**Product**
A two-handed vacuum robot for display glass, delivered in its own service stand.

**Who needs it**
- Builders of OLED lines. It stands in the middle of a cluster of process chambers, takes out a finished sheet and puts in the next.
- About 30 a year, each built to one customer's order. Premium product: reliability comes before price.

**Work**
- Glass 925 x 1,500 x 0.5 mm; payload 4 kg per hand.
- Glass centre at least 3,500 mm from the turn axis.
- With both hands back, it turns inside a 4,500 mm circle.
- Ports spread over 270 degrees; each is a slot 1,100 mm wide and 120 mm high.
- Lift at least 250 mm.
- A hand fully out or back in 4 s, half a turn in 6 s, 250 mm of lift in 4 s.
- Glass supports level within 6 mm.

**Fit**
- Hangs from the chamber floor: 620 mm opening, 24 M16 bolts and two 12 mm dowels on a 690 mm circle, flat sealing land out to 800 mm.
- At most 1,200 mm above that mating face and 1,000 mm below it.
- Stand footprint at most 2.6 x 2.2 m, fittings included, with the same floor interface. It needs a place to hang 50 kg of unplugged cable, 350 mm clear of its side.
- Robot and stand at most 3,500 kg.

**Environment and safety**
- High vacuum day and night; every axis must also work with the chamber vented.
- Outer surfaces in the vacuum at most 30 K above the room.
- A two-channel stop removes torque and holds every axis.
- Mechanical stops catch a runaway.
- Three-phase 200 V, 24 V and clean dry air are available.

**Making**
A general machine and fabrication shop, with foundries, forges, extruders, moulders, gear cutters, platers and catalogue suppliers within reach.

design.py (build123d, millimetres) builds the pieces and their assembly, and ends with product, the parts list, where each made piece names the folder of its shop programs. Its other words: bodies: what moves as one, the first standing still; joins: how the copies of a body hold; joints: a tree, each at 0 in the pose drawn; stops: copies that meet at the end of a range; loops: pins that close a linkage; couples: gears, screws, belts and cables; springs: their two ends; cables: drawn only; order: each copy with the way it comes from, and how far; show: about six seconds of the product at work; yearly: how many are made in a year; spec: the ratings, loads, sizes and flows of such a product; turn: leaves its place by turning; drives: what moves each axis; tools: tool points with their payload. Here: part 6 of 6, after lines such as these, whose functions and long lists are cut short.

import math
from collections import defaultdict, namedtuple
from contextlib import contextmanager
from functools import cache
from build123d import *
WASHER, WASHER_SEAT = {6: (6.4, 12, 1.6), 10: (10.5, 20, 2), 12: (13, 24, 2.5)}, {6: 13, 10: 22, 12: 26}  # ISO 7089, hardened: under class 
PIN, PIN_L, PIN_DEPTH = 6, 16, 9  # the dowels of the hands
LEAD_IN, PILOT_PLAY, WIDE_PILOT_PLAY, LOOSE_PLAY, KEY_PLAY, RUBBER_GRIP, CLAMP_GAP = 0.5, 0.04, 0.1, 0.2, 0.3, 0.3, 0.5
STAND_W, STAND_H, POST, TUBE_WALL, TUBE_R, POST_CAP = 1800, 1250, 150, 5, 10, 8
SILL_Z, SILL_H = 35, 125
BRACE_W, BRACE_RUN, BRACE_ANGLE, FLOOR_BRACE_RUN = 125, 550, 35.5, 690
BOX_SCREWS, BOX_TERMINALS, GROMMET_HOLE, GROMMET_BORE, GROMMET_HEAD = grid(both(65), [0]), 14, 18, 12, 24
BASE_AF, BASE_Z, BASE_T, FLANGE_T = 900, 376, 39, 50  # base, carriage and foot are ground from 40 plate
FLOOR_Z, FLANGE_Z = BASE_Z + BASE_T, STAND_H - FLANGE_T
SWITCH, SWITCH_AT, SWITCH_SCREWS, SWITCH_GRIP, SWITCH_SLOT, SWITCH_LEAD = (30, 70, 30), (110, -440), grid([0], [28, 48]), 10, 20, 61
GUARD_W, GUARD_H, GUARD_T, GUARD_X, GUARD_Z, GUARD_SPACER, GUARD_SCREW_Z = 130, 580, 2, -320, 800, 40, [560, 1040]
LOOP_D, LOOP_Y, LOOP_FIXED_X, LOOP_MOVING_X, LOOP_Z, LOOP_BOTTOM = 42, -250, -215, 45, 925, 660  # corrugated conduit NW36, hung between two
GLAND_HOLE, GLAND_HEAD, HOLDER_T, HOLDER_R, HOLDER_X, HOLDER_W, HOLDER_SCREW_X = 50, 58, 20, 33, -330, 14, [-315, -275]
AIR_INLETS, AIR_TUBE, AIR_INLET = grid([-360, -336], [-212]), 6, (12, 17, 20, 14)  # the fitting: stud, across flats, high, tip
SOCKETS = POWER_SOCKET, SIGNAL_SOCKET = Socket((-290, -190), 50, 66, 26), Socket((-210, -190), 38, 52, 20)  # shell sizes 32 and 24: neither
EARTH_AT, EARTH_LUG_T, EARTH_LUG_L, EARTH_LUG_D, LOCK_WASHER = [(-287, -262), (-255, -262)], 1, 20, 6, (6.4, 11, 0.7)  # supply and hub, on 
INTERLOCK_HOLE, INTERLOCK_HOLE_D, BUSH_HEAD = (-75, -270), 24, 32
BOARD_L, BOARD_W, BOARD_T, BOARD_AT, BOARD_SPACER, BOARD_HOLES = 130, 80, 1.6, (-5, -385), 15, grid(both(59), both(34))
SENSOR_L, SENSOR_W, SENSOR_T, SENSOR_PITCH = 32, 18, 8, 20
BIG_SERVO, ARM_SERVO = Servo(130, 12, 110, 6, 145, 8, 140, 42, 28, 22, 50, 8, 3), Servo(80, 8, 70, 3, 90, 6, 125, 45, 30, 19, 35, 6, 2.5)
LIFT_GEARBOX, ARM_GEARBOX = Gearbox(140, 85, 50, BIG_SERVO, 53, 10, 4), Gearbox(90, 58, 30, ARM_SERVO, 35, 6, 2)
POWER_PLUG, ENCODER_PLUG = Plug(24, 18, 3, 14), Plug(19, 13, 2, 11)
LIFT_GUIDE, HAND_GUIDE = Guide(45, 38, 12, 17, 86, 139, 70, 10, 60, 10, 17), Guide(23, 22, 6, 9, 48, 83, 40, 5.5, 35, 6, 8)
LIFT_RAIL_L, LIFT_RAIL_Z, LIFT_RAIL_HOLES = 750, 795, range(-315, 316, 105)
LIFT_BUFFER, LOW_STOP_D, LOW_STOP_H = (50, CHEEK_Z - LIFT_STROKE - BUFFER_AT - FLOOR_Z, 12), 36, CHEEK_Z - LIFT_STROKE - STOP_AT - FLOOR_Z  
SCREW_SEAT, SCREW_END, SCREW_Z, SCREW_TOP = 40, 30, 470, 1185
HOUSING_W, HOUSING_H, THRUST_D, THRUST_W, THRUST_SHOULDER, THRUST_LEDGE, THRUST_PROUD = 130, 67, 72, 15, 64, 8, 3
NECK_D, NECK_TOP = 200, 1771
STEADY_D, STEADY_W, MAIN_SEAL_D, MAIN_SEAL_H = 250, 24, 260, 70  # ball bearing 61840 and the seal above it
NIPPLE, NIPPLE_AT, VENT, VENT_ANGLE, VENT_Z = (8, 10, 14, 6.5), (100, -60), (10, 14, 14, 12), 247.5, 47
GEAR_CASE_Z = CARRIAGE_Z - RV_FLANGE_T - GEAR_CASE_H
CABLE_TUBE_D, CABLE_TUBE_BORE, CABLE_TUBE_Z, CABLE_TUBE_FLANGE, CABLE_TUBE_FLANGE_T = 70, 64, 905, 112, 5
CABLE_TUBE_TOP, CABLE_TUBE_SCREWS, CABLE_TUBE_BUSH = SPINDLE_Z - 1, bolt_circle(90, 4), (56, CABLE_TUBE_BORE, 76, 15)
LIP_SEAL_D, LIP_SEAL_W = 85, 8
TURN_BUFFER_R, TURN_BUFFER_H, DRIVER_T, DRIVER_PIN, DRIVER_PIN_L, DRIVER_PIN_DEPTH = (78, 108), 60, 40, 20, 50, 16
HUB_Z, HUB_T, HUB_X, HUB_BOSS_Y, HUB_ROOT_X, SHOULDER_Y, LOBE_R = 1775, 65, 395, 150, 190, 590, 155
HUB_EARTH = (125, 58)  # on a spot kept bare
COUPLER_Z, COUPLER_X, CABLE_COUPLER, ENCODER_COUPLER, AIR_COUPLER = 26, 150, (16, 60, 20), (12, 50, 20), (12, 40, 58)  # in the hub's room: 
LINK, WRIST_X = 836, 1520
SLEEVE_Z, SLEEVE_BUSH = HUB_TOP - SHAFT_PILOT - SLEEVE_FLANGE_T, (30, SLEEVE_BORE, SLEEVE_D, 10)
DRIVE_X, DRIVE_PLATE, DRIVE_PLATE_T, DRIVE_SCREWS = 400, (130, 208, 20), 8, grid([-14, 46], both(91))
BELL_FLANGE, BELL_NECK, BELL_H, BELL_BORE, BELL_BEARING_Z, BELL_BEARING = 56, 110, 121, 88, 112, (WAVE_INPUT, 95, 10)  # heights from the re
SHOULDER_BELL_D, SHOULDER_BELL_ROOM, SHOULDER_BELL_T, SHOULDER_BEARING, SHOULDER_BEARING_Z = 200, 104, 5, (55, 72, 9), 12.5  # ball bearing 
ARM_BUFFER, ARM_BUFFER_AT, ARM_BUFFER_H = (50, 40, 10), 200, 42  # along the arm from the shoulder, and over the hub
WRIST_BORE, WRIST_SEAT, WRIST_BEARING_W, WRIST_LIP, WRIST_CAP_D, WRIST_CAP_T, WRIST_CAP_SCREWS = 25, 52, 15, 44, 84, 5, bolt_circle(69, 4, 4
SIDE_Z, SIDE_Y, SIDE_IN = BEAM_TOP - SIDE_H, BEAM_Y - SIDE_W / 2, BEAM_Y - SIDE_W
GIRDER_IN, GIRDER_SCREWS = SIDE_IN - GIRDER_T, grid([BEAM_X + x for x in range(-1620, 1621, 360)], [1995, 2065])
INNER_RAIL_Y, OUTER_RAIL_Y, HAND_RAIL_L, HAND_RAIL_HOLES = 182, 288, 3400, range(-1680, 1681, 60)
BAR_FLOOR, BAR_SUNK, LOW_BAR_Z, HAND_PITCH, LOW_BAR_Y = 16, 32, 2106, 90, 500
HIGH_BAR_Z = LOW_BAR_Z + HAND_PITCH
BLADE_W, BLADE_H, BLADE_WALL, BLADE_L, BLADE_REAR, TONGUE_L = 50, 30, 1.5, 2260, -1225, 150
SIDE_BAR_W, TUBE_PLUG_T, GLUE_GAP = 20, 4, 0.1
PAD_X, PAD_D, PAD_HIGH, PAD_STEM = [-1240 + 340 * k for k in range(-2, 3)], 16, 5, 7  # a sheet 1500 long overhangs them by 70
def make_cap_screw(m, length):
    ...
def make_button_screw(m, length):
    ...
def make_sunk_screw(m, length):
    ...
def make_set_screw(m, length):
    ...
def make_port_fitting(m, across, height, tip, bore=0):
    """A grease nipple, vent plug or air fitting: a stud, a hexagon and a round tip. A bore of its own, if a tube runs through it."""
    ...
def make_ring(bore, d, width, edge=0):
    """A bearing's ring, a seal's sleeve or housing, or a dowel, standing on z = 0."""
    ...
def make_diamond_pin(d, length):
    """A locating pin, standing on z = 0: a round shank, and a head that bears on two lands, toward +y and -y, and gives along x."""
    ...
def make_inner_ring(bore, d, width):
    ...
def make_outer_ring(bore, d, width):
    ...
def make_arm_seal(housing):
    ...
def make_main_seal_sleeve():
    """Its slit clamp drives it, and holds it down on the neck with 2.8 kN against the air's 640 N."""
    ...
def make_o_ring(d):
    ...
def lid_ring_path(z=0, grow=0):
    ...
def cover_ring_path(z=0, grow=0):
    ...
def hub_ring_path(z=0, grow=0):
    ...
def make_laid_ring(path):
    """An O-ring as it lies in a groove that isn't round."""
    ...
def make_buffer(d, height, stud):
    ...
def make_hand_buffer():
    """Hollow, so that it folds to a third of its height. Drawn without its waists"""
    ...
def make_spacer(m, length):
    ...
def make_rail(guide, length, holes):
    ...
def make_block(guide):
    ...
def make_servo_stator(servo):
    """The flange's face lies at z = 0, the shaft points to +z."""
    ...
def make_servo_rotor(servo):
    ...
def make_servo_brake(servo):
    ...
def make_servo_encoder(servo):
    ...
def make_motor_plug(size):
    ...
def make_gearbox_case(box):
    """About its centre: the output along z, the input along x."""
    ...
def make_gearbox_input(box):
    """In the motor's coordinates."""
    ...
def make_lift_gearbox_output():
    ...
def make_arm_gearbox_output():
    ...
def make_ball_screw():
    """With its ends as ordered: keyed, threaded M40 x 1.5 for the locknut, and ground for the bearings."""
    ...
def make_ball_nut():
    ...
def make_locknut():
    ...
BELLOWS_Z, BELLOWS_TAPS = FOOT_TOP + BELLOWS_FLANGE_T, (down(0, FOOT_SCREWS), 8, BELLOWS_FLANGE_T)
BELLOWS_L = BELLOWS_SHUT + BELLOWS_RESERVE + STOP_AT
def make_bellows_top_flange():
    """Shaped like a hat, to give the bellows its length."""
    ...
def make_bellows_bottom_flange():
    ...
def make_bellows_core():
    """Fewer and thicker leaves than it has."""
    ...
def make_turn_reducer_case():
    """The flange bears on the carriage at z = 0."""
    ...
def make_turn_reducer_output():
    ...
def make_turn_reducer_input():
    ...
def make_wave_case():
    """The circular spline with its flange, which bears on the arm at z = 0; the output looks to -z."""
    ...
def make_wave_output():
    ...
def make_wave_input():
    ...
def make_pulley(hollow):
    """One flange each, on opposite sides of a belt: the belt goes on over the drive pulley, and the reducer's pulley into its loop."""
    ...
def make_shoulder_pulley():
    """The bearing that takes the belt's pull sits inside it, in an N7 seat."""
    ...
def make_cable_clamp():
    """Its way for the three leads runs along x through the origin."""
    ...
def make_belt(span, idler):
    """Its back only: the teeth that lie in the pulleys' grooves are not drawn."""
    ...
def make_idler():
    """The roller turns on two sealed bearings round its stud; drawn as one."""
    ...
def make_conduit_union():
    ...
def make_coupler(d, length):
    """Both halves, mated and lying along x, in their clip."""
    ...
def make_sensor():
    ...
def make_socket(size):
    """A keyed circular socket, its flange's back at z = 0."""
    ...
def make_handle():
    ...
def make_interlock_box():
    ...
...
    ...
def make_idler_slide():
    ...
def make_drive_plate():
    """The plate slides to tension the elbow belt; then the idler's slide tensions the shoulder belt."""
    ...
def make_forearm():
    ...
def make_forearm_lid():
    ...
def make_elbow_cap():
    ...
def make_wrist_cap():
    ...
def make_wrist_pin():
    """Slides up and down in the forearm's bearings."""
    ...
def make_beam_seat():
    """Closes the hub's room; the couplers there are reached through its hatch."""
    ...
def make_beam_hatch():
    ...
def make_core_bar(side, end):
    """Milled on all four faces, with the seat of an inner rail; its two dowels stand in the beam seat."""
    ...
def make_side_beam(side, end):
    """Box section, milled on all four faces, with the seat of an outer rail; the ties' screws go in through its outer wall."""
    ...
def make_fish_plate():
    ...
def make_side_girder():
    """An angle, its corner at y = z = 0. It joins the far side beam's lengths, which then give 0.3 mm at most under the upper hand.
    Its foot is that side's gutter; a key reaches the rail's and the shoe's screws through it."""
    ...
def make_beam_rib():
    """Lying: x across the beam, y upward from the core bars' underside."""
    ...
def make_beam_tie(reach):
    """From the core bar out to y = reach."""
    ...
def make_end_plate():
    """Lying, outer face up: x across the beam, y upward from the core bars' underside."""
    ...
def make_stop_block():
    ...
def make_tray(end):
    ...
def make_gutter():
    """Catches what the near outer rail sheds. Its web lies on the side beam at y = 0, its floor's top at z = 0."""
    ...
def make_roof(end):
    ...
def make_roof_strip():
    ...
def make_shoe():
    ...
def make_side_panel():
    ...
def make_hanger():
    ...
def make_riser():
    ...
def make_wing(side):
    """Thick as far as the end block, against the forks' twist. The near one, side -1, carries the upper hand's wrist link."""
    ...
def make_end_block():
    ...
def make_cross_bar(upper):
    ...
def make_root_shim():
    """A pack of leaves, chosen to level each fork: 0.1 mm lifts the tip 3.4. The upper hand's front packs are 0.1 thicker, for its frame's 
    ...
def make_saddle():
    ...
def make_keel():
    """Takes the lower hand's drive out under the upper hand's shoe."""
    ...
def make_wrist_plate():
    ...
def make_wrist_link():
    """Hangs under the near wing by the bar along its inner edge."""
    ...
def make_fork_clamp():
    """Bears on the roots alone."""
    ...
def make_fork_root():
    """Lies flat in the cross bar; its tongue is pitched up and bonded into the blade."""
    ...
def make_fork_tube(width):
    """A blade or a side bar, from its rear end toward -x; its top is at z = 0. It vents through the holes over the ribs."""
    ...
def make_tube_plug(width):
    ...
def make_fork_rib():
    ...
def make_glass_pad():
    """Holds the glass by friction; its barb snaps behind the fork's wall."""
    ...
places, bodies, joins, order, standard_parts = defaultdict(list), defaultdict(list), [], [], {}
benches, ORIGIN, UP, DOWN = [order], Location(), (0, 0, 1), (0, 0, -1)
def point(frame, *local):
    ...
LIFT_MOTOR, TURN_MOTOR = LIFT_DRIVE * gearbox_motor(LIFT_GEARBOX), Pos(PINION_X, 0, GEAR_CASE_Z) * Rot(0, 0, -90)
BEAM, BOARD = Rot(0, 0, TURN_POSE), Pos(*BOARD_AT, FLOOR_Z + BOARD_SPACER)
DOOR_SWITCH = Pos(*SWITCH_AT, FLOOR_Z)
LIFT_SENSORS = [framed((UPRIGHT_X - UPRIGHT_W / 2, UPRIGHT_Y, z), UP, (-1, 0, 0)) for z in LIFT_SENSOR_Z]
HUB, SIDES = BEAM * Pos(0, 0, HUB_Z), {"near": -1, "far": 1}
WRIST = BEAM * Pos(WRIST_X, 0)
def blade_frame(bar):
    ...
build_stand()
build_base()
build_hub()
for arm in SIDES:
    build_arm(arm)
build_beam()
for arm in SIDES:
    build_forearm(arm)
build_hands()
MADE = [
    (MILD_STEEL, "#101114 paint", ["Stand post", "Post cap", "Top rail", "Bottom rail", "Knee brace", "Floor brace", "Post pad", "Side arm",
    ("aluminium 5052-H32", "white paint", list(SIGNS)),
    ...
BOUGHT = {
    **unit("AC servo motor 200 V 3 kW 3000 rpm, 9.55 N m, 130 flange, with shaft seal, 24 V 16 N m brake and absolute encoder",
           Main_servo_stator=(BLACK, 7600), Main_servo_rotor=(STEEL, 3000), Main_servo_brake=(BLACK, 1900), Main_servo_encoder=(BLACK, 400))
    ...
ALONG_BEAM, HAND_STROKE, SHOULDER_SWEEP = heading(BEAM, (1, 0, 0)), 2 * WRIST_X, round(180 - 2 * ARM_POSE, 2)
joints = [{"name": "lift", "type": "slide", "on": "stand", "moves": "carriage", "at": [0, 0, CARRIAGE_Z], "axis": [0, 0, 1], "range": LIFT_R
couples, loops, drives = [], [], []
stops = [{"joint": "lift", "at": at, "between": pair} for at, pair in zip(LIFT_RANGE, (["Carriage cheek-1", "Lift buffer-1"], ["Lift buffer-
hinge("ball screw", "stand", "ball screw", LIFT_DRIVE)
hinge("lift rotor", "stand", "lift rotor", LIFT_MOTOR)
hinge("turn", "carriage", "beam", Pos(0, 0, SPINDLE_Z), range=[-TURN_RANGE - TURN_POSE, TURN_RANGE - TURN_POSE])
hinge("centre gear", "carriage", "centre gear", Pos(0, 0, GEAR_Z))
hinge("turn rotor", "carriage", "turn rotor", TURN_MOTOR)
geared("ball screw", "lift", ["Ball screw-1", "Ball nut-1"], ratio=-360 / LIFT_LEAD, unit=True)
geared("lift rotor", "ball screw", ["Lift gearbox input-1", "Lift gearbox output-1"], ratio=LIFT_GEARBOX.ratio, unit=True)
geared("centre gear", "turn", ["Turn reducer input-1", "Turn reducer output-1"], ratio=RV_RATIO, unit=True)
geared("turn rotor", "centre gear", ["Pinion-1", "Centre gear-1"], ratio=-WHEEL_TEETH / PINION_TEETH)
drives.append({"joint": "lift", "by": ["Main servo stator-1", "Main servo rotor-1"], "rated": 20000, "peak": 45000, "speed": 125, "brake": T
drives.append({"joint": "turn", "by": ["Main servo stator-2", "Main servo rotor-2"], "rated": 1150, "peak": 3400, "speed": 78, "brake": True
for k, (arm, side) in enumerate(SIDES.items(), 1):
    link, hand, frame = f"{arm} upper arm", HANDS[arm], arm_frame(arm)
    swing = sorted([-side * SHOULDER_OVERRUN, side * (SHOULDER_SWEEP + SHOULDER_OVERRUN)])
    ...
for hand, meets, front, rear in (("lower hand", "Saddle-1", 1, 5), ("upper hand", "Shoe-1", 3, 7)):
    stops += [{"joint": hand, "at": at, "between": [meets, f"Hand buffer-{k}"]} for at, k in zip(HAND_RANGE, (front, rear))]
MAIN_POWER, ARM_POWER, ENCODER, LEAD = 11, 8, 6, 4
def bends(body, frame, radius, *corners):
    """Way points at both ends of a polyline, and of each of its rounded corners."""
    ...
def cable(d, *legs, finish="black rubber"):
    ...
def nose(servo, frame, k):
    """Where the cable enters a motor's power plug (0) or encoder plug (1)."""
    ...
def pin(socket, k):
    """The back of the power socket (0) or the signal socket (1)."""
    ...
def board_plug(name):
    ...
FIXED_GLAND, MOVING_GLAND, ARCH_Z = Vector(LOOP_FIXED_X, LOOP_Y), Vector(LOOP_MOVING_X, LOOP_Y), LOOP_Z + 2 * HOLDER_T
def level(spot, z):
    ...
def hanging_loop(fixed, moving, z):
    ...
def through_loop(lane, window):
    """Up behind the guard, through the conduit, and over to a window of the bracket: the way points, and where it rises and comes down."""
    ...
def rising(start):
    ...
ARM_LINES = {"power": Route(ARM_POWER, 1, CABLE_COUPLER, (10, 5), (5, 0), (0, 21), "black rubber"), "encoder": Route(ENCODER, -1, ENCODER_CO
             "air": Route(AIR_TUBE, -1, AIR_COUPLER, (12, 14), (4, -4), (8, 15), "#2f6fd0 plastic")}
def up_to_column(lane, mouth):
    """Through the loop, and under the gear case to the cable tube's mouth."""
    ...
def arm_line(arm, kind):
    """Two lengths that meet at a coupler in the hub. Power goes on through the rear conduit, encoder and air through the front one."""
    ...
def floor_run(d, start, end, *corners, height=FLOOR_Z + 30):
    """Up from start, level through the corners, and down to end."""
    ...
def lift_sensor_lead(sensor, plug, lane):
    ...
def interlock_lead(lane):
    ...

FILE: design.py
def motor_cables():
    (lift_power, lift_encoder), (turn_power, turn_encoder) = [[nose(BIG_SERVO, frame, k) for k in (0, 1)] for frame in (LIFT_MOTOR, TURN_MOTOR)]
    power, signal, x = pin(0, 0), pin(1, 0), lift_power.X - 2
    (power_loop, _, power_drop), (encoder_loop, _, encoder_drop) = through_loop("turn power", 0), through_loop("turn encoder", 0)
    arch, under, aside = turn_power.Z + 45, turn_encoder.Z + 80, turn_encoder.X - 55
    return [cable(MAIN_POWER, bends("stand", ORIGIN, 35, power, (power.X, power.Y, FLOOR_Z + 25), (power.X + 70, power.Y + 45, FLOOR_Z + 25), (x - 20, power.Y + 45, FLOOR_Z + 25),
                                    (x - 20, -80, FLOOR_Z + 25), lift_power - (0, 50, 0), lift_power)),
            cable(ENCODER, bends("stand", ORIGIN, 20, signal, (signal.X, signal.Y, FLOOR_Z + 10), (x - 40, signal.Y, FLOOR_Z + 10), (x - 40, lift_encoder.Y, FLOOR_Z + 10),
                                 (x - 40, lift_encoder.Y, lift_encoder.Z + 50), lift_encoder + (0, 0, 50), lift_encoder)),
            cable(MAIN_POWER, rising(pin(0, 1)), power_loop, bends("carriage", ORIGIN, 35, level(power_drop, LOOP_Z + HOLDER_T), level(power_drop, arch), level(turn_power, arch), turn_power)),
            cable(ENCODER, rising(pin(1, 1)), encoder_loop, bends("carriage", ORIGIN, 20, level(encoder_drop, LOOP_Z), level(encoder_drop, under), (aside, -110, under), (aside, turn_encoder.Y, under),
                                                                  (aside, turn_encoder.Y, turn_encoder.Z), turn_encoder))]


def turn_sensor_lead(name, sensor, window):
    start, end = board_plug(name), Vector(point(sensor, 0, 0, SENSOR_T / 2)) + (0, -SENSOR_L / 2, GEAR_CASE_Z)
    (loop, riser, drop), low, under, outside = through_loop(name, window), start.Z + 20, LOOP_Z - 20, end - (0, 75, 0)
    return cable(LEAD, bends("stand", ORIGIN, 13, start, level(start, low), level(riser, low), level(riser, low + 40)), loop,
                 bends("carriage", ORIGIN, 13, level(drop, LOOP_Z), level(drop, under), level(outside, under), outside, end))


def earth_leads():
    """From the socket to the base plate, and from there through the column to the hub."""
    (supply, onward), arch, column, green = [Vector(x, y + EARTH_LUG_L, FLOOR_Z + EARTH_LUG_D / 2) for x, y in EARTH_AT], FLOOR_Z + 30, (12, 14), "#9ab520 plastic"
    start, lug = pin(0, 4), Vector(HUB_EARTH[0] - EARTH_LUG_L, HUB_EARTH[1], HUB_Z + HUB_FLOOR + EARTH_LUG_D / 2)
    (loop, riser, corners), high = up_to_column("earth", Vector(point(BEAM, *column, CABLE_TUBE_Z - 10))), lug.Z + 27
    return [cable(LEAD, bends("stand", ORIGIN, 12.5, start, level(start, arch), (supply.X, supply.Y + 15, arch), supply + (0, 15, 0), supply), finish=green),
            cable(LEAD, bends("stand", ORIGIN, 12.5, onward, onward + (0, 15, 0), (onward.X, onward.Y + 15, arch + 50), level(riser, arch + 110), level(riser, arch + 140)), loop,
                  bends("carriage", ORIGIN, 13, *corners),
                  bends("beam", BEAM, 13, (*column, NECK_TOP - 30), (*column, high), (50, lug.Y, high), (lug.X - 14, lug.Y, high), lug - (14, 0, 0), lug), finish=green)]


# Supplies, all from the controller's cabinet, which is left out:
#   power socket: four servo drives, 200 V three-phase, each with its breaker and overload trip; lift and turn 18 A rated and 54 A peak on 4 x 2.5 mm2, each arm 6 A and 18 A on 4 x 0.75 mm2
#   power socket: four brake outputs, 24 V, 0.9 A for lift and turn and 0.4 A for each arm, on a pair in each motor's power cable
#   power socket: protective earth, 4 mm2, to a screw in the base plate, and from a second screw through loop and column to one in the hub,
#     which earths neck, spindle, conduits and beam; each motor is earthed by its own cable, and earths the link that carries it
#   signal socket: four absolute encoders, 5 V 0.15 A each, on a shielded cable from each drive
#   signal socket: 24 V 0.5 A to the interface board, which fuses it and feeds the lift's top and bottom sensors and the turn's home and limit sensors; their outputs return to the controller's inputs
#   signal socket: two stop channels, 24 V, through the board, the door's switch and the interlock box in series; opening either takes the torque off all drives and sets the brakes
#   air inlets: clean dry air, 150 l/min to each arm; it leaves by the conduits and the column, and holds the arm about 18 K over the room at the duty's mean loss of 65 W
# The ties that hold the cables behind the guard and along the arms, and the plugs on the board, are not drawn
CABLES = [*motor_cables(), *(length for arm in SIDES for kind in ARM_LINES for length in arm_line(arm, kind)),
          cable(LOOP_D, hanging_loop(FIXED_GLAND, MOVING_GLAND, LOOP_Z + HOLDER_T), finish="#46525e plastic"),
          cable(ENCODER, floor_run(ENCODER, pin(1, 4), board_plug("controller"), height=FLOOR_Z + 48)), turn_sensor_lead("home", TURN_SENSORS[0], 1), turn_sensor_lead("limit", TURN_SENSORS[1], 0),
          lift_sensor_lead(LIFT_SENSORS[0], "top", 1), lift_sensor_lead(LIFT_SENSORS[1], "bottom", 0), interlock_lead(-1), interlock_lead(1), *earth_leads(),
          cable(5, floor_run(5, Vector(point(DOOR_SWITCH, 0, SWITCH_LEAD, SWITCH[2])), board_plug("door"), height=FLOOR_Z + 48))]

if __name__ == "__main__":
    assembly = Compound(children=[
        *[at * make_post_cap() for at in places["Post cap"]],  # Post cap
        *[at * make_stand_post() for at in places["Stand post"]],  # Stand post
        *[at * make_bottom_rail() for at in places["Bottom rail"]],  # Bottom rail
        *[at * make_top_rail() for at in places["Top rail"]],  # Top rail
        *[at * make_brace(FLOOR_BRACE_RUN, 45, SILL_H) for at in places["Floor brace"]],  # Floor brace
        *[at * make_brace(BRACE_RUN, BRACE_ANGLE, POST) for at in places["Knee brace"]],  # Knee brace
        *[at * make_post_pad() for at in places["Post pad"]],  # Post pad
        *[at * make_side_arm() for at in places["Side arm"]],  # Side arm
        *[at * make_side_rod() for at in places["Side rod"]],  # Side rod
        *[at * make_side_arm_cap() for at in places["Side arm cap"]],  # Side arm cap
        *[at * make_lashing_lug() for at in places["Lashing lug"]],  # Lashing lug
        *[at * make_sign("Data plate") for at in places["Data plate"]],  # Data plate
        *[at * make_sign("Warning plate") for at in places["Warning plate"]],  # Warning plate
        *[at * make_sign("Notice plate") for at in places["Notice plate"]],  # Notice plate
        *[at * make_sign("Name plate") for at in places["Name plate"]],  # Name plate
        *[at * make_grommet() for at in places["Grommet"]],  # Grommet
        *[at * make_interlock_box() for at in places["Interlock box"]],  # Interlock box
        *[at * make_interlock_lid() for at in places["Interlock lid"]],  # Interlock lid
        *[at * make_interlock_plug() for at in places["Interlock plug"]],  # Interlock plug
        *[at * make_base_plate() for at in places["Base plate"]],  # Base plate
        *[at * make_socket(POWER_SOCKET) for at in places["Socket"]],  # Socket
        *[at * make_socket(SIGNAL_SOCKET) for at in places["Signal socket"]],  # Signal socket
        *[at * make_port_fitting(*AIR_INLET, AIR_TUBE + LOOSE_PLAY) for at in places["Air inlet"]],  # Air inlet
        *[at * make_earth_lug() for at in places["Earth lug"]],  # Earth lug
        *[at * make_ring(*LOCK_WASHER) for at in places["Lock washer"]],  # Lock washer
        *[at * make_bush(GROMMET_BORE, INTERLOCK_HOLE_D, BUSH_HEAD, BASE_T) for at in places["Cable bush"]],  # Cable bush
        *[at * make_spacer(4, BOARD_SPACER) for at in places["Board spacer"]],  # Board spacer
        *[at * make_interface_board() for at in places["Interface board"]],  # Interface board
        *[at * make_gearbox_case(LIFT_GEARBOX) for at in places["Lift gearbox case"]],  # Lift gearbox case

        *[at * make_gearbox_input(LIFT_GEARBOX) for at in places["Lift gearbox input"]],  # Lift gearbox input
        *[at * make_lift_gearbox_output() for at in places["Lift gearbox output"]],  # Lift gearbox output
        *[at * make_servo_stator(BIG_SERVO) for at in places["Main servo stator"]],  # Main servo stator
        *[at * make_servo_rotor(BIG_SERVO) for at in places["Main servo rotor"]],  # Main servo rotor
        *[at * make_servo_brake(BIG_SERVO) for at in places["Main servo brake"]],  # Main servo brake
        *[at * make_servo_encoder(BIG_SERVO) for at in places["Main servo encoder"]],  # Main servo encoder
        *[at * make_motor_plug(POWER_PLUG) for at in places["Motor plug"]],  # Motor plug
        *[at * make_motor_plug(ENCODER_PLUG) for at in places["Encoder plug"]],  # Encoder plug
        *[at * make_screw_housing() for at in places["Screw housing"]],  # Screw housing
        *[at * make_outer_ring(SCREW_SEAT, THRUST_D, THRUST_W) for at in places["Thrust bearing outer"]],  # Thrust bearing outer
        *[at * make_inner_ring(SCREW_SEAT, THRUST_D, THRUST_W) for at in places["Thrust bearing inner"]],  # Thrust bearing inner
        *[at * make_thrust_cap() for at in places["Thrust cap"]],  # Thrust cap
        *[at * make_ball_screw() for at in places["Ball screw"]],  # Ball screw
        *[at * make_ball_nut() for at in places["Ball nut"]],  # Ball nut
        *[at * make_locknut() for at in places["Locknut"]],  # Locknut
        *[at * make_frame_wall() for at in places["Frame wall"]],  # Frame wall
        *[at * make_rail(LIFT_GUIDE, LIFT_RAIL_L, LIFT_RAIL_HOLES) for at in places["Lift rail"]],  # Lift rail
        *[at * make_handle() for at in places["Handle"]],  # Handle
        *[at * make_frame_upright() for at in places["Frame upright"]],  # Frame upright
        *[at * make_low_stop() for at in places["Low stop"]],  # Low stop
        *[at * make_sensor() for at in places["Proximity sensor"]],  # Proximity sensor
        *[at * make_buffer(*LIFT_BUFFER) for at in places["Lift buffer"]],  # Lift buffer
        *[at * make_carriage_plate() for at in places["Carriage plate"]],  # Carriage plate
        *[at * make_carriage_cheek() for at in places["Carriage cheek"]],  # Carriage cheek
        *[at * make_carriage_gusset() for at in places["Carriage gusset"]],  # Carriage gusset
        *[at * make_block(LIFT_GUIDE) for at in places["Lift block"]],  # Lift block
        *[at * make_high_stop() for at in places["High stop"]],  # High stop
        *[at * make_turn_reducer_case() for at in places["Turn reducer case"]],  # Turn reducer case
        *[at * make_turn_reducer_output() for at in places["Turn reducer output"]],  # Turn reducer output
        *[at * make_turn_reducer_input() for at in places["Turn reducer input"]],  # Turn reducer input
        *[at * make_centre_gear() for at in places["Centre gear"]],  # Centre gear
        *[at * make_cable_tube() for at in places["Cable tube"]],  # Cable tube
        *[at * make_spindle() for at in places["Spindle"]],  # Spindle
        *[at * make_turn_stop() for at in places["Turn stop"]],  # Turn stop
        *[at * make_turn_buffer() for at in places["Turn buffer"]],  # Turn buffer
        *[at * make_stop_driver() for at in places["Stop driver"]],  # Stop driver
        *[at * make_neck() for at in places["Neck"]],  # Neck
        *[at * make_collar() for at in places["Collar"]],  # Collar
        *[at * make_lift_tube() for at in places["Lift tube"]],  # Lift tube
        *[at * make_tube_foot() for at in places["Tube foot"]],  # Tube foot
        *[at * make_outer_ring(NECK_D, STEADY_D, STEADY_W) for at in places["Steady bearing outer"]],  # Steady bearing outer
        *[at * make_inner_ring(NECK_D, STEADY_D, STEADY_W) for at in places["Steady bearing inner"]],  # Steady bearing inner
        *[at * make_outer_ring(NECK_D, MAIN_SEAL_D, MAIN_SEAL_H) for at in places["Main seal housing"]],  # Main seal housing
        *[at * make_main_seal_sleeve() for at in places["Main seal sleeve"]],  # Main seal sleeve
        *[at * make_seal_cap() for at in places["Seal cap"]],  # Seal cap
        *[at * make_chamber_flange() for at in places["Chamber flange"]],  # Chamber flange
        *[at * make_bellows_top_flange() for at in places["Bellows top flange"]],  # Bellows top flange
        *[at * make_bellows_core() for at in places["Bellows core"]],  # Bellows core
        *[at * make_bellows_bottom_flange() for at in places["Bellows bottom flange"]],  # Bellows bottom flange
        *[at * make_gear_case() for at in places["Gear case"]],  # Gear case
        *[at * make_ring(CABLE_TUBE_D, LIP_SEAL_D + RUBBER_GRIP, LIP_SEAL_W) for at in places["Lip seal"]],  # Lip seal
        *[at * make_port_fitting(*NIPPLE) for at in places["Grease nipple"]],  # Grease nipple
        *[at * make_port_fitting(*VENT) for at in places["Vent plug"]],  # Vent plug
        *[at * make_pinion() for at in places["Pinion"]],  # Pinion
        *[at * make_turn_dog() for at in places["Turn dog"]],  # Turn dog
        *[at * make_bush(*CABLE_TUBE_BUSH) for at in places["Tube bush"]],  # Tube bush
        *[at * make_loop_bracket() for at in places["Loop bracket"]],  # Loop bracket
        *[at * make_bush(LOOP_D + LOOSE_PLAY, GLAND_HOLE, GLAND_HEAD, HOLDER_T) for at in places["Loop gland"]],  # Loop gland
        *[at * make_spacer(6, GUARD_SPACER) for at in places["Guard spacer"]],  # Guard spacer
        *[at * make_cable_guard() for at in places["Cable guard"]],  # Cable guard
        *[at * make_loop_holder() for at in places["Loop holder"]],  # Loop holder
        *[at * make_cover(False) for at in places["Rear cover"]],  # Rear cover
        *[at * make_cover(True) for at in places["Front cover"]],  # Front cover
        *[at * make_base_door() for at in places["Base door"]],  # Base door
        *[at * make_door_switch() for at in places["Door switch"]],  # Door switch
        *[at * make_door_tongue() for at in places["Door tongue"]],  # Door tongue
        *[at * make_lift_prop() for at in places["Lift prop"]],  # Lift prop
        *[at * make_deck_plate() for at in places["Deck plate"]],  # Deck plate
        *[at * make_hub() for at in places["Hub"]],  # Hub
        *[at * make_conduit_tee() for at in places["Conduit tee"]],  # Conduit tee
        *[at * make_conduit_stub() for at in places["Conduit stub"]],  # Conduit stub
        *[at * make_conduit_stay() for at in places["Conduit stay"]],  # Conduit stay
        *[at * make_conduit_union() for at in places["Conduit union"]],  # Conduit union
        *[at * make_conduit() for at in places["Conduit"]],  # Conduit
        *[at * make_conduit_flange() for at in places["Conduit flange"]],  # Conduit flange
        *[at * make_tee_cover() for at in places["Tee cover"]],  # Tee cover
        *[at * make_coupler(*CABLE_COUPLER[:2]) for at in places["Cable coupler"]],  # Cable coupler
        *[at * make_coupler(*ENCODER_COUPLER[:2]) for at in places["Encoder coupler"]],  # Encoder coupler
        *[at * make_coupler(*AIR_COUPLER[:2]) for at in places["Air coupler"]],  # Air coupler
        *[at * make_arm_stop() for at in places["Arm stop"]],  # Arm stop
        *[at * make_buffer(*ARM_BUFFER) for at in places["Arm buffer"]],  # Arm buffer
        *[at * make_laid_ring(hub_ring_path) for at in places["Hub O-ring"]],  # Hub O-ring
        *[at * make_cable_sleeve() for at in places["Cable sleeve"]],  # Cable sleeve
        *[at * make_bush(*SLEEVE_BUSH) for at in places["Sleeve bush"]],  # Sleeve bush
        *[at * make_upper_arm() for at in places["Upper arm"]],  # Upper arm
        *[at * make_arm_seal(True) for at in places["Arm seal housing"]],  # Arm seal housing
        *[at * make_arm_seal(False) for at in places["Arm seal sleeve"]],  # Arm seal sleeve
        *[at * make_wave_case() for at in places["Shoulder reducer case"]],  # Shoulder reducer case
        *[at * make_wave_output() for at in places["Shoulder reducer output"]],  # Shoulder reducer output
        *[at * make_wave_input() for at in places["Shoulder reducer input"]],  # Shoulder reducer input
        *[at * make_joint_shaft() for at in places["Joint shaft"]],  # Joint shaft
        *[at * make_wave_case() for at in places["Elbow reducer case"]],  # Elbow reducer case
        *[at * make_wave_output() for at in places["Elbow reducer output"]],  # Elbow reducer output
        *[at * make_wave_input() for at in places["Elbow reducer input"]],  # Elbow reducer input
        *[at * make_pulley_spacer() for at in places["Pulley spacer"]],  # Pulley spacer
        *[at * make_outer_ring(*BELL_BEARING) for at in places["Bell bearing outer"]],  # Bell bearing outer
        *[at * make_inner_ring(*BELL_BEARING) for at in places["Bell bearing inner"]],  # Bell bearing inner
        *[at * make_elbow_bell() for at in places["Elbow bell"]],  # Elbow bell
        *[at * make_gearbox_case(ARM_GEARBOX) for at in places["Arm gearbox case"]],  # Arm gearbox case
        *[at * make_gearbox_input(ARM_GEARBOX) for at in places["Arm gearbox input"]],  # Arm gearbox input
        *[at * make_arm_gearbox_output() for at in places["Arm gearbox output"]],  # Arm gearbox output
        *[at * make_servo_stator(ARM_SERVO) for at in places["Arm servo stator"]],  # Arm servo stator
        *[at * make_servo_rotor(ARM_SERVO) for at in places["Arm servo rotor"]],  # Arm servo rotor
        *[at * make_servo_brake(ARM_SERVO) for at in places["Arm servo brake"]],  # Arm servo brake
        *[at * make_servo_encoder(ARM_SERVO) for at in places["Arm servo encoder"]],  # Arm servo encoder
        *[at * make_drive_plate() for at in places["Drive plate"]],  # Drive plate
        *[at * make_pulley(False) for at in places["Drive pulley"]],  # Drive pulley
        *[at * make_belt(DRIVE_X, True) for at in places["Shoulder belt"]],  # Shoulder belt
        *[at * make_belt(LINK - DRIVE_X, False) for at in places["Elbow belt"]],  # Elbow belt
        *[at * make_shoulder_pulley() for at in places["Shoulder pulley"]],  # Shoulder pulley
        *[at * make_outer_ring(*SHOULDER_BEARING) for at in places["Shoulder bearing outer"]],  # Shoulder bearing outer
        *[at * make_inner_ring(*SHOULDER_BEARING) for at in places["Shoulder bearing inner"]],  # Shoulder bearing inner
        *[at * make_shoulder_bell() for at in places["Shoulder bell"]],  # Shoulder bell
        *[at * make_cable_clamp() for at in places["Cable clamp"]],  # Cable clamp
        *[at * make_pulley(True) for at in places["Reducer pulley"]],  # Reducer pulley
        *[at * make_idler_slide() for at in places["Idler slide"]],  # Idler slide
        *[at * make_idler() for at in places["Idler"]],  # Idler
        *[at * make_laid_ring(cover_ring_path) for at in places["Cover O-ring"]],  # Cover O-ring
        *[at * make_motor_cover() for at in places["Motor cover"]],  # Motor cover
        *[at * make_lobe_cover() for at in places["Lobe cover"]],  # Lobe cover
        *[at * make_laid_ring(lid_ring_path) for at in places["Lid O-ring"]],  # Lid O-ring
        *[at * make_arm_lid() for at in places["Arm lid"]],  # Arm lid
        *[at * make_beam_seat() for at in places["Beam seat"]],  # Beam seat
        *[at * make_core_bar(-1, "rear") for at in places["Near core bar"]],  # Near core bar
        *[at * make_core_bar(-1, "front") for at in places["Near front core bar"]],  # Near front core bar
        *[at * make_core_bar(1, "rear") for at in places["Far core bar"]],  # Far core bar
        *[at * make_core_bar(1, "front") for at in places["Far front core bar"]],  # Far front core bar
        *[at * make_fish_plate() for at in places["Fish plate"]],  # Fish plate
        *[at * make_beam_rib() for at in places["Beam rib"]],  # Beam rib
        *[at * make_rail(HAND_GUIDE, HAND_RAIL_L, HAND_RAIL_HOLES) for at in places["Hand rail"]],  # Hand rail
        *[at * make_block(HAND_GUIDE) for at in places["Hand block"]],  # Hand block
        *[at * make_saddle() for at in places["Saddle"]],  # Saddle
        *[at * make_stop_block() for at in places["Stop block"]],  # Stop block
        *[at * make_hand_buffer() for at in places["Hand buffer"]],  # Hand buffer
        *[at * make_hanger() for at in places["Hanger"]],  # Hanger
        *[at * make_beam_tie(SIDE_IN) for at in places["Beam tie"]],  # Beam tie
        *[at * make_side_beam(-1, "rear") for at in places["Near side beam"]],  # Near side beam
        *[at * make_side_beam(-1, "front") for at in places["Near front side beam"]],  # Near front side beam
        *[at * make_shoe() for at in places["Shoe"]],  # Shoe
        *[at * make_side_panel() for at in places["Side panel"]],  # Side panel
        *[at * make_gutter() for at in places["Gutter"]],  # Gutter
        *[at * make_roof_strip() for at in places["Roof strip"]],  # Roof strip
        *[at * make_beam_tie(GIRDER_IN) for at in places["Short beam tie"]],  # Short beam tie
        *[at * make_side_beam(1, "rear") for at in places["Far side beam"]],  # Far side beam
        *[at * make_side_beam(1, "front") for at in places["Far front side beam"]],  # Far front side beam
        *[at * make_side_girder() for at in places["Side girder"]],  # Side girder
        *[at * make_end_plate() for at in places["End plate"]],  # End plate
        *[at * make_tray("front") for at in places["Front tray"]],  # Front tray
        *[at * make_tray("rear") for at in places["Rear tray"]],  # Rear tray
        *[at * make_keel() for at in places["Keel"]],  # Keel
        *[at * make_riser() for at in places["Riser"]],  # Riser
        *[at * make_beam_hatch() for at in places["Beam hatch"]],  # Beam hatch
        *[at * make_roof("front") for at in places["Front roof"]],  # Front roof
        *[at * make_roof("rear") for at in places["Rear roof"]],  # Rear roof
        *[at * make_forearm() for at in places["Forearm"]],  # Forearm
        *[at * make_forearm_lid() for at in places["Forearm lid"]],  # Forearm lid
        *[at * make_outer_ring(WRIST_BORE, WRIST_SEAT, WRIST_BEARING_W) for at in places["Wrist bearing outer"]],  # Wrist bearing outer
        *[at * make_inner_ring(WRIST_BORE, WRIST_SEAT, WRIST_BEARING_W) for at in places["Wrist bearing inner"]],  # Wrist bearing inner
        *[at * make_wrist_cap() for at in places["Wrist cap"]],  # Wrist cap
        *[at * make_elbow_cap() for at in places["Elbow cap"]],  # Elbow cap
        *[at * make_wrist_plate() for at in places["Wrist plate"]],  # Wrist plate
        *[at * make_wrist_pin() for at in places["Wrist pin"]],  # Wrist pin
        *[at * make_wrist_link() for at in places["Wrist link"]],  # Wrist link
        *[at * make_wing(-1) for at in places["Near wing"]],  # Near wing
        *[at * make_wing(1) for at in places["Far wing"]],  # Far wing
        *[at * make_cross_bar(False) for at in places["Lower cross bar"]],  # Lower cross bar
        *[at * make_root_shim() for at in places["Root shim"]],  # Root shim
        *[at * make_fork_root() for at in places["Fork root"]],  # Fork root
        *[at * make_fork_tube(BLADE_W) for at in places["Fork blade"]],  # Fork blade
        *[at * make_fork_rib() for at in places["Fork rib"]],  # Fork rib
        *[at * make_fork_tube(SIDE_BAR_W) for at in places["Fork side bar"]],  # Fork side bar
        *[at * make_tube_plug(BLADE_W) for at in places["Blade plug"]],  # Blade plug
        *[at * make_tube_plug(SIDE_BAR_W) for at in places["Side bar plug"]],  # Side bar plug
        *[at * make_glass_pad() for at in places["Glass pad"]],  # Glass pad
        *[at * make_fork_clamp() for at in places["Fork clamp"]],  # Fork clamp
        *[at * make_end_block() for at in places["End block"]],  # End block
        *[at * make_cross_bar(True) for at in places["Upper cross bar"]],  # Upper cross bar
        *[at * make_button_screw(4, 10) for at in places["Button screw M4x10"]],  # Button screw M4x10
        *[at * make_button_screw(5, 10) for at in places["Button screw M5x10"]],  # Button screw M5x10
        *[at * make_button_screw(6, 12) for at in places["Button screw M6x12"]],  # Button screw M6x12
        *[at * make_cap_screw(3, 12) for at in places["Cap screw M3x12"]],  # Cap screw M3x12
        *[at * make_cap_screw(4, 8) for at in places["Cap screw M4x8"]],  # Cap screw M4x8
        *[at * make_cap_screw(4, 10) for at in places["Cap screw M4x10"]],  # Cap screw M4x10
        *[at * make_cap_screw(4, 12) for at in places["Cap screw M4x12"]],  # Cap screw M4x12
        *[at * make_cap_screw(4, 20) for at in places["Cap screw M4x20"]],  # Cap screw M4x20
        *[at * make_cap_screw(5, 8) for at in places["Cap screw M5x8"]],  # Cap screw M5x8
        *[at * make_cap_screw(5, 20) for at in places["Cap screw M5x20"]],  # Cap screw M5x20
        *[at * make_cap_screw(6, 10) for at in places["Cap screw M6x10"]],  # Cap screw M6x10
        *[at * make_cap_screw(6, 16) for at in places["Cap screw M6x16"]],  # Cap screw M6x16
        *[at * make_cap_screw(6, 20) for at in places["Cap screw M6x20"]],  # Cap screw M6x20
        *[at * make_cap_screw(6, 25) for at in places["Cap screw M6x25"]],  # Cap screw M6x25
        *[at * make_cap_screw(6, 30) for at in places["Cap screw M6x30"]],  # Cap screw M6x30
        *[at * make_cap_screw(6, 40) for at in places["Cap screw M6x40"]],  # Cap screw M6x40
        *[at * make_cap_screw(8, 20) for at in places["Cap screw M8x20"]],  # Cap screw M8x20
        *[at * make_cap_screw(8, 25) for at in places["Cap screw M8x25"]],  # Cap screw M8x25
        *[at * make_cap_screw(8, 30) for at in places["Cap screw M8x30"]],  # Cap screw M8x30
        *[at * make_cap_screw(8, 35) for at in places["Cap screw M8x35"]],  # Cap screw M8x35
        *[at * make_cap_screw(8, 40) for at in places["Cap screw M8x40"]],  # Cap screw M8x40
        *[at * make_cap_screw(8, 55) for at in places["Cap screw M8x55"]],  # Cap screw M8x55
        *[at * make_cap_screw(8, 60) for at in places["Cap screw M8x60"]],  # Cap screw M8x60
        *[at * make_cap_screw(8, 90) for at in places["Cap screw M8x90"]],  # Cap screw M8x90
        *[at * make_cap_screw(8, 100) for at in places["Cap screw M8x100"]],  # Cap screw M8x100
        *[at * make_cap_screw(10, 30) for at in places["Cap screw M10x30"]],  # Cap screw M10x30
        *[at * make_cap_screw(10, 130) for at in places["Cap screw M10x130"]],  # Cap screw M10x130
        *[at * make_cap_screw(10, 160) for at in places["Cap screw M10x160"]],  # Cap screw M10x160
        *[at * make_cap_screw(12, 40) for at in places["Cap screw M12x40"]],  # Cap screw M12x40
        *[at * make_cap_screw(12, 70) for at in places["Cap screw M12x70"]],  # Cap screw M12x70
        *[at * make_cap_screw(16, 25) for at in places["Cap screw M16x25"]],  # Cap screw M16x25
        *[at * make_cap_screw(16, 50) for at in places["Cap screw M16x50"]],  # Cap screw M16x50
        *[at * make_diamond_pin(PIN, PIN_L) for at in places["Diamond pin 6x16"]],  # Diamond pin 6x16
        *[at * make_diamond_pin(8, 20) for at in places["Diamond pin 8x20"]],  # Diamond pin 8x20
        *[at * make_diamond_pin(8, 24) for at in places["Diamond pin 8x24"]],  # Diamond pin 8x24
        *[at * make_diamond_pin(10, 30) for at in places["Diamond pin 10x30"]],  # Diamond pin 10x30
        *[at * make_ring(0, PIN, PIN_L, 0.6) for at in places["Dowel 6x16"]],  # Dowel 6x16
        *[at * make_ring(0, 8, 24, 0.8) for at in places["Dowel 8x24"]],  # Dowel 8x24
        *[at * make_ring(0, 10, 30, 0.8) for at in places["Dowel 10x30"]],  # Dowel 10x30
        *[at * make_ring(0, 12, 45, 0.8) for at in places["Dowel 12x45"]],  # Dowel 12x45
        *[at * make_ring(0, 16, 40, 1.6) for at in places["Dowel 16x40"]],  # Dowel 16x40
        *[at * make_ring(0, DRIVER_PIN, DRIVER_PIN_L, 2) for at in places["Dowel 20x50"]],  # Dowel 20x50
        *[at * make_o_ring(28) for at in places["O-ring 28"]],  # O-ring 28
        *[at * make_o_ring(53) for at in places["O-ring 53"]],  # O-ring 53
        *[at * make_o_ring(108) for at in places["O-ring 108"]],  # O-ring 108
        *[at * make_o_ring(120) for at in places["O-ring 120"]],  # O-ring 120
        *[at * make_o_ring(158) for at in places["O-ring 158"]],  # O-ring 158
        *[at * make_o_ring(192) for at in places["O-ring 192"]],  # O-ring 192
        *[at * make_o_ring(210) for at in places["O-ring 210"]],  # O-ring 210
        *[at * make_o_ring(250) for at in places["O-ring 250"]],  # O-ring 250
        *[at * make_o_ring(300) for at in places["O-ring 300"]],  # O-ring 300
        *[at * make_o_ring(302) for at in places["O-ring 302"]],  # O-ring 302
        *[at * make_o_ring(370) for at in places["O-ring 370"]],  # O-ring 370
        *[at * make_o_ring(452) for at in places["O-ring 452"]],  # O-ring 452
        *[at * make_o_ring(740) for at in places["O-ring 740"]],  # O-ring 740
        *[at * make_set_screw(6, 10) for at in places["Set screw M6x10"]],  # Set screw M6x10
        *[at * make_set_screw(6, 12) for at in places["Set screw M6x12"]],  # Set screw M6x12
        *[at * make_set_screw(6, 30) for at in places["Set screw M6x30"]],  # Set screw M6x30
        *[at * make_cap_screw(5, 16) for at in places["Steel screw M5x16"]],  # Steel screw M5x16
        *[at * make_cap_screw(5, 100) for at in places["Steel screw M5x100"]],  # Steel screw M5x100
        *[at * make_cap_screw(6, 20) for at in places["Steel screw M6x20"]],  # Steel screw M6x20
        *[at * make_cap_screw(6, 25) for at in places["Steel screw M6x25"]],  # Steel screw M6x25
        *[at * make_cap_screw(6, 70) for at in places["Steel screw M6x70"]],  # Steel screw M6x70
        *[at * make_cap_screw(8, 25) for at in places["Steel screw M8x25"]],  # Steel screw M8x25
        *[at * make_cap_screw(10, 35) for at in places["Steel screw M10x35"]],  # Steel screw M10x35
        *[at * make_cap_screw(10, 45) for at in places["Steel screw M10x45"]],  # Steel screw M10x45
        *[at * make_cap_screw(10, 55) for at in places["Steel screw M10x55"]],  # Steel screw M10x55
        *[at * make_cap_screw(10, 60) for at in places["Steel screw M10x60"]],  # Steel screw M10x60
        *[at * make_cap_screw(10, 80) for at in places["Steel screw M10x80"]],  # Steel screw M10x80
        *[at * make_cap_screw(10, 90) for at in places["Steel screw M10x90"]],  # Steel screw M10x90
        *[at * make_cap_screw(12, 40) for at in places["Steel screw M12x40"]],  # Steel screw M12x40
        *[at * make_cap_screw(12, 45) for at in places["Steel screw M12x45"]],  # Steel screw M12x45
        *[at * make_cap_screw(12, 55) for at in places["Steel screw M12x55"]],  # Steel screw M12x55
        *[at * make_cap_screw(12, 60) for at in places["Steel screw M12x60"]],  # Steel screw M12x60
        *[at * make_cap_screw(16, 60) for at in places["Steel screw M16x60"]],  # Steel screw M16x60
        *[at * make_sunk_screw(4, 12) for at in places["Sunk screw M4x12"]],  # Sunk screw M4x12
        *[at * make_sunk_screw(5, 16) for at in places["Sunk screw M5x16"]],  # Sunk screw M5x16
        *[at * make_sunk_screw(5, 20) for at in places["Sunk screw M5x20"]],  # Sunk screw M5x20
        *[at * make_sunk_screw(6, 20) for at in places["Sunk screw M6x20"]],  # Sunk screw M6x20
        *[at * make_sunk_screw(6, 60) for at in places["Sunk screw M6x60"]],  # Sunk screw M6x60
        *[at * make_sunk_screw(8, 25) for at in places["Sunk screw M8x25"]],  # Sunk screw M8x25
        *[at * make_sunk_screw(8, 50) for at in places["Sunk screw M8x50"]],  # Sunk screw M8x50
        *[at * make_sunk_screw(8, 75) for at in places["Sunk screw M8x75"]],  # Sunk screw M8x75
        *[at * make_sunk_screw(10, 30) for at in places["Sunk screw M10x30"]],  # Sunk screw M10x30
        *[at * make_sunk_screw(10, 70) for at in places["Sunk screw M10x70"]],  # Sunk screw M10x70
        *[at * make_ring(*WASHER[6]) for at in places["Washer M6"]],  # Washer M6
        *[at * make_ring(*WASHER[10]) for at in places["Washer M10"]],  # Washer M10
        *[at * make_ring(*WASHER[12]) for at in places["Washer M12"]],  # Washer M12
    ])

product = {
    "name": "Two-handed vacuum robot for display glass, in its service stand",
    "yearly": 30,
    "pieces": {**{name: {"folder": name.lower().replace(" ", "_"), "material": material, "finish": finish} for material, finish, names in MADE for name in names}, **BOUGHT, **standard_parts},
    "bodies": dict(bodies),
    "joins": joins,
    "joints": joints,
    "stops": stops,
    "loops": loops,
    "couples": couples,
    "springs": [{"copy": "Bellows core-1", "from": ["carriage", [0, 0, BELLOWS_Z]], "to": ["stand", [0, 0, BELLOWS_Z + BELLOWS_L]]}],  # the bellows: it stretches, but carries nothing
    "drives": drives,
    "tools": [{"on": f"Fork blade-{k}", "at": point(blade_frame(WRIST * Pos(0, 0, z)), sum(PAD_X) / len(PAD_X), 0, PAD_HIGH), "payload_kg": 4} for k, z in ((2, LOW_BAR_Z), (6, HIGH_BAR_Z))],
    "cables": CABLES,
    "order": order,
    "show": [{"move": {"turn": 70}, "seconds": 1.4},
             {"move": {"lift": -160, "near shoulder": -SHOULDER_SWEEP}, "seconds": 2.2},
             {"move": {"lift": -105}, "seconds": 0.7},
             {"move": {"near shoulder": 0, "far shoulder": SHOULDER_SWEEP}, "seconds": 2.2}],
    "spec": {"grams": 2900000}}
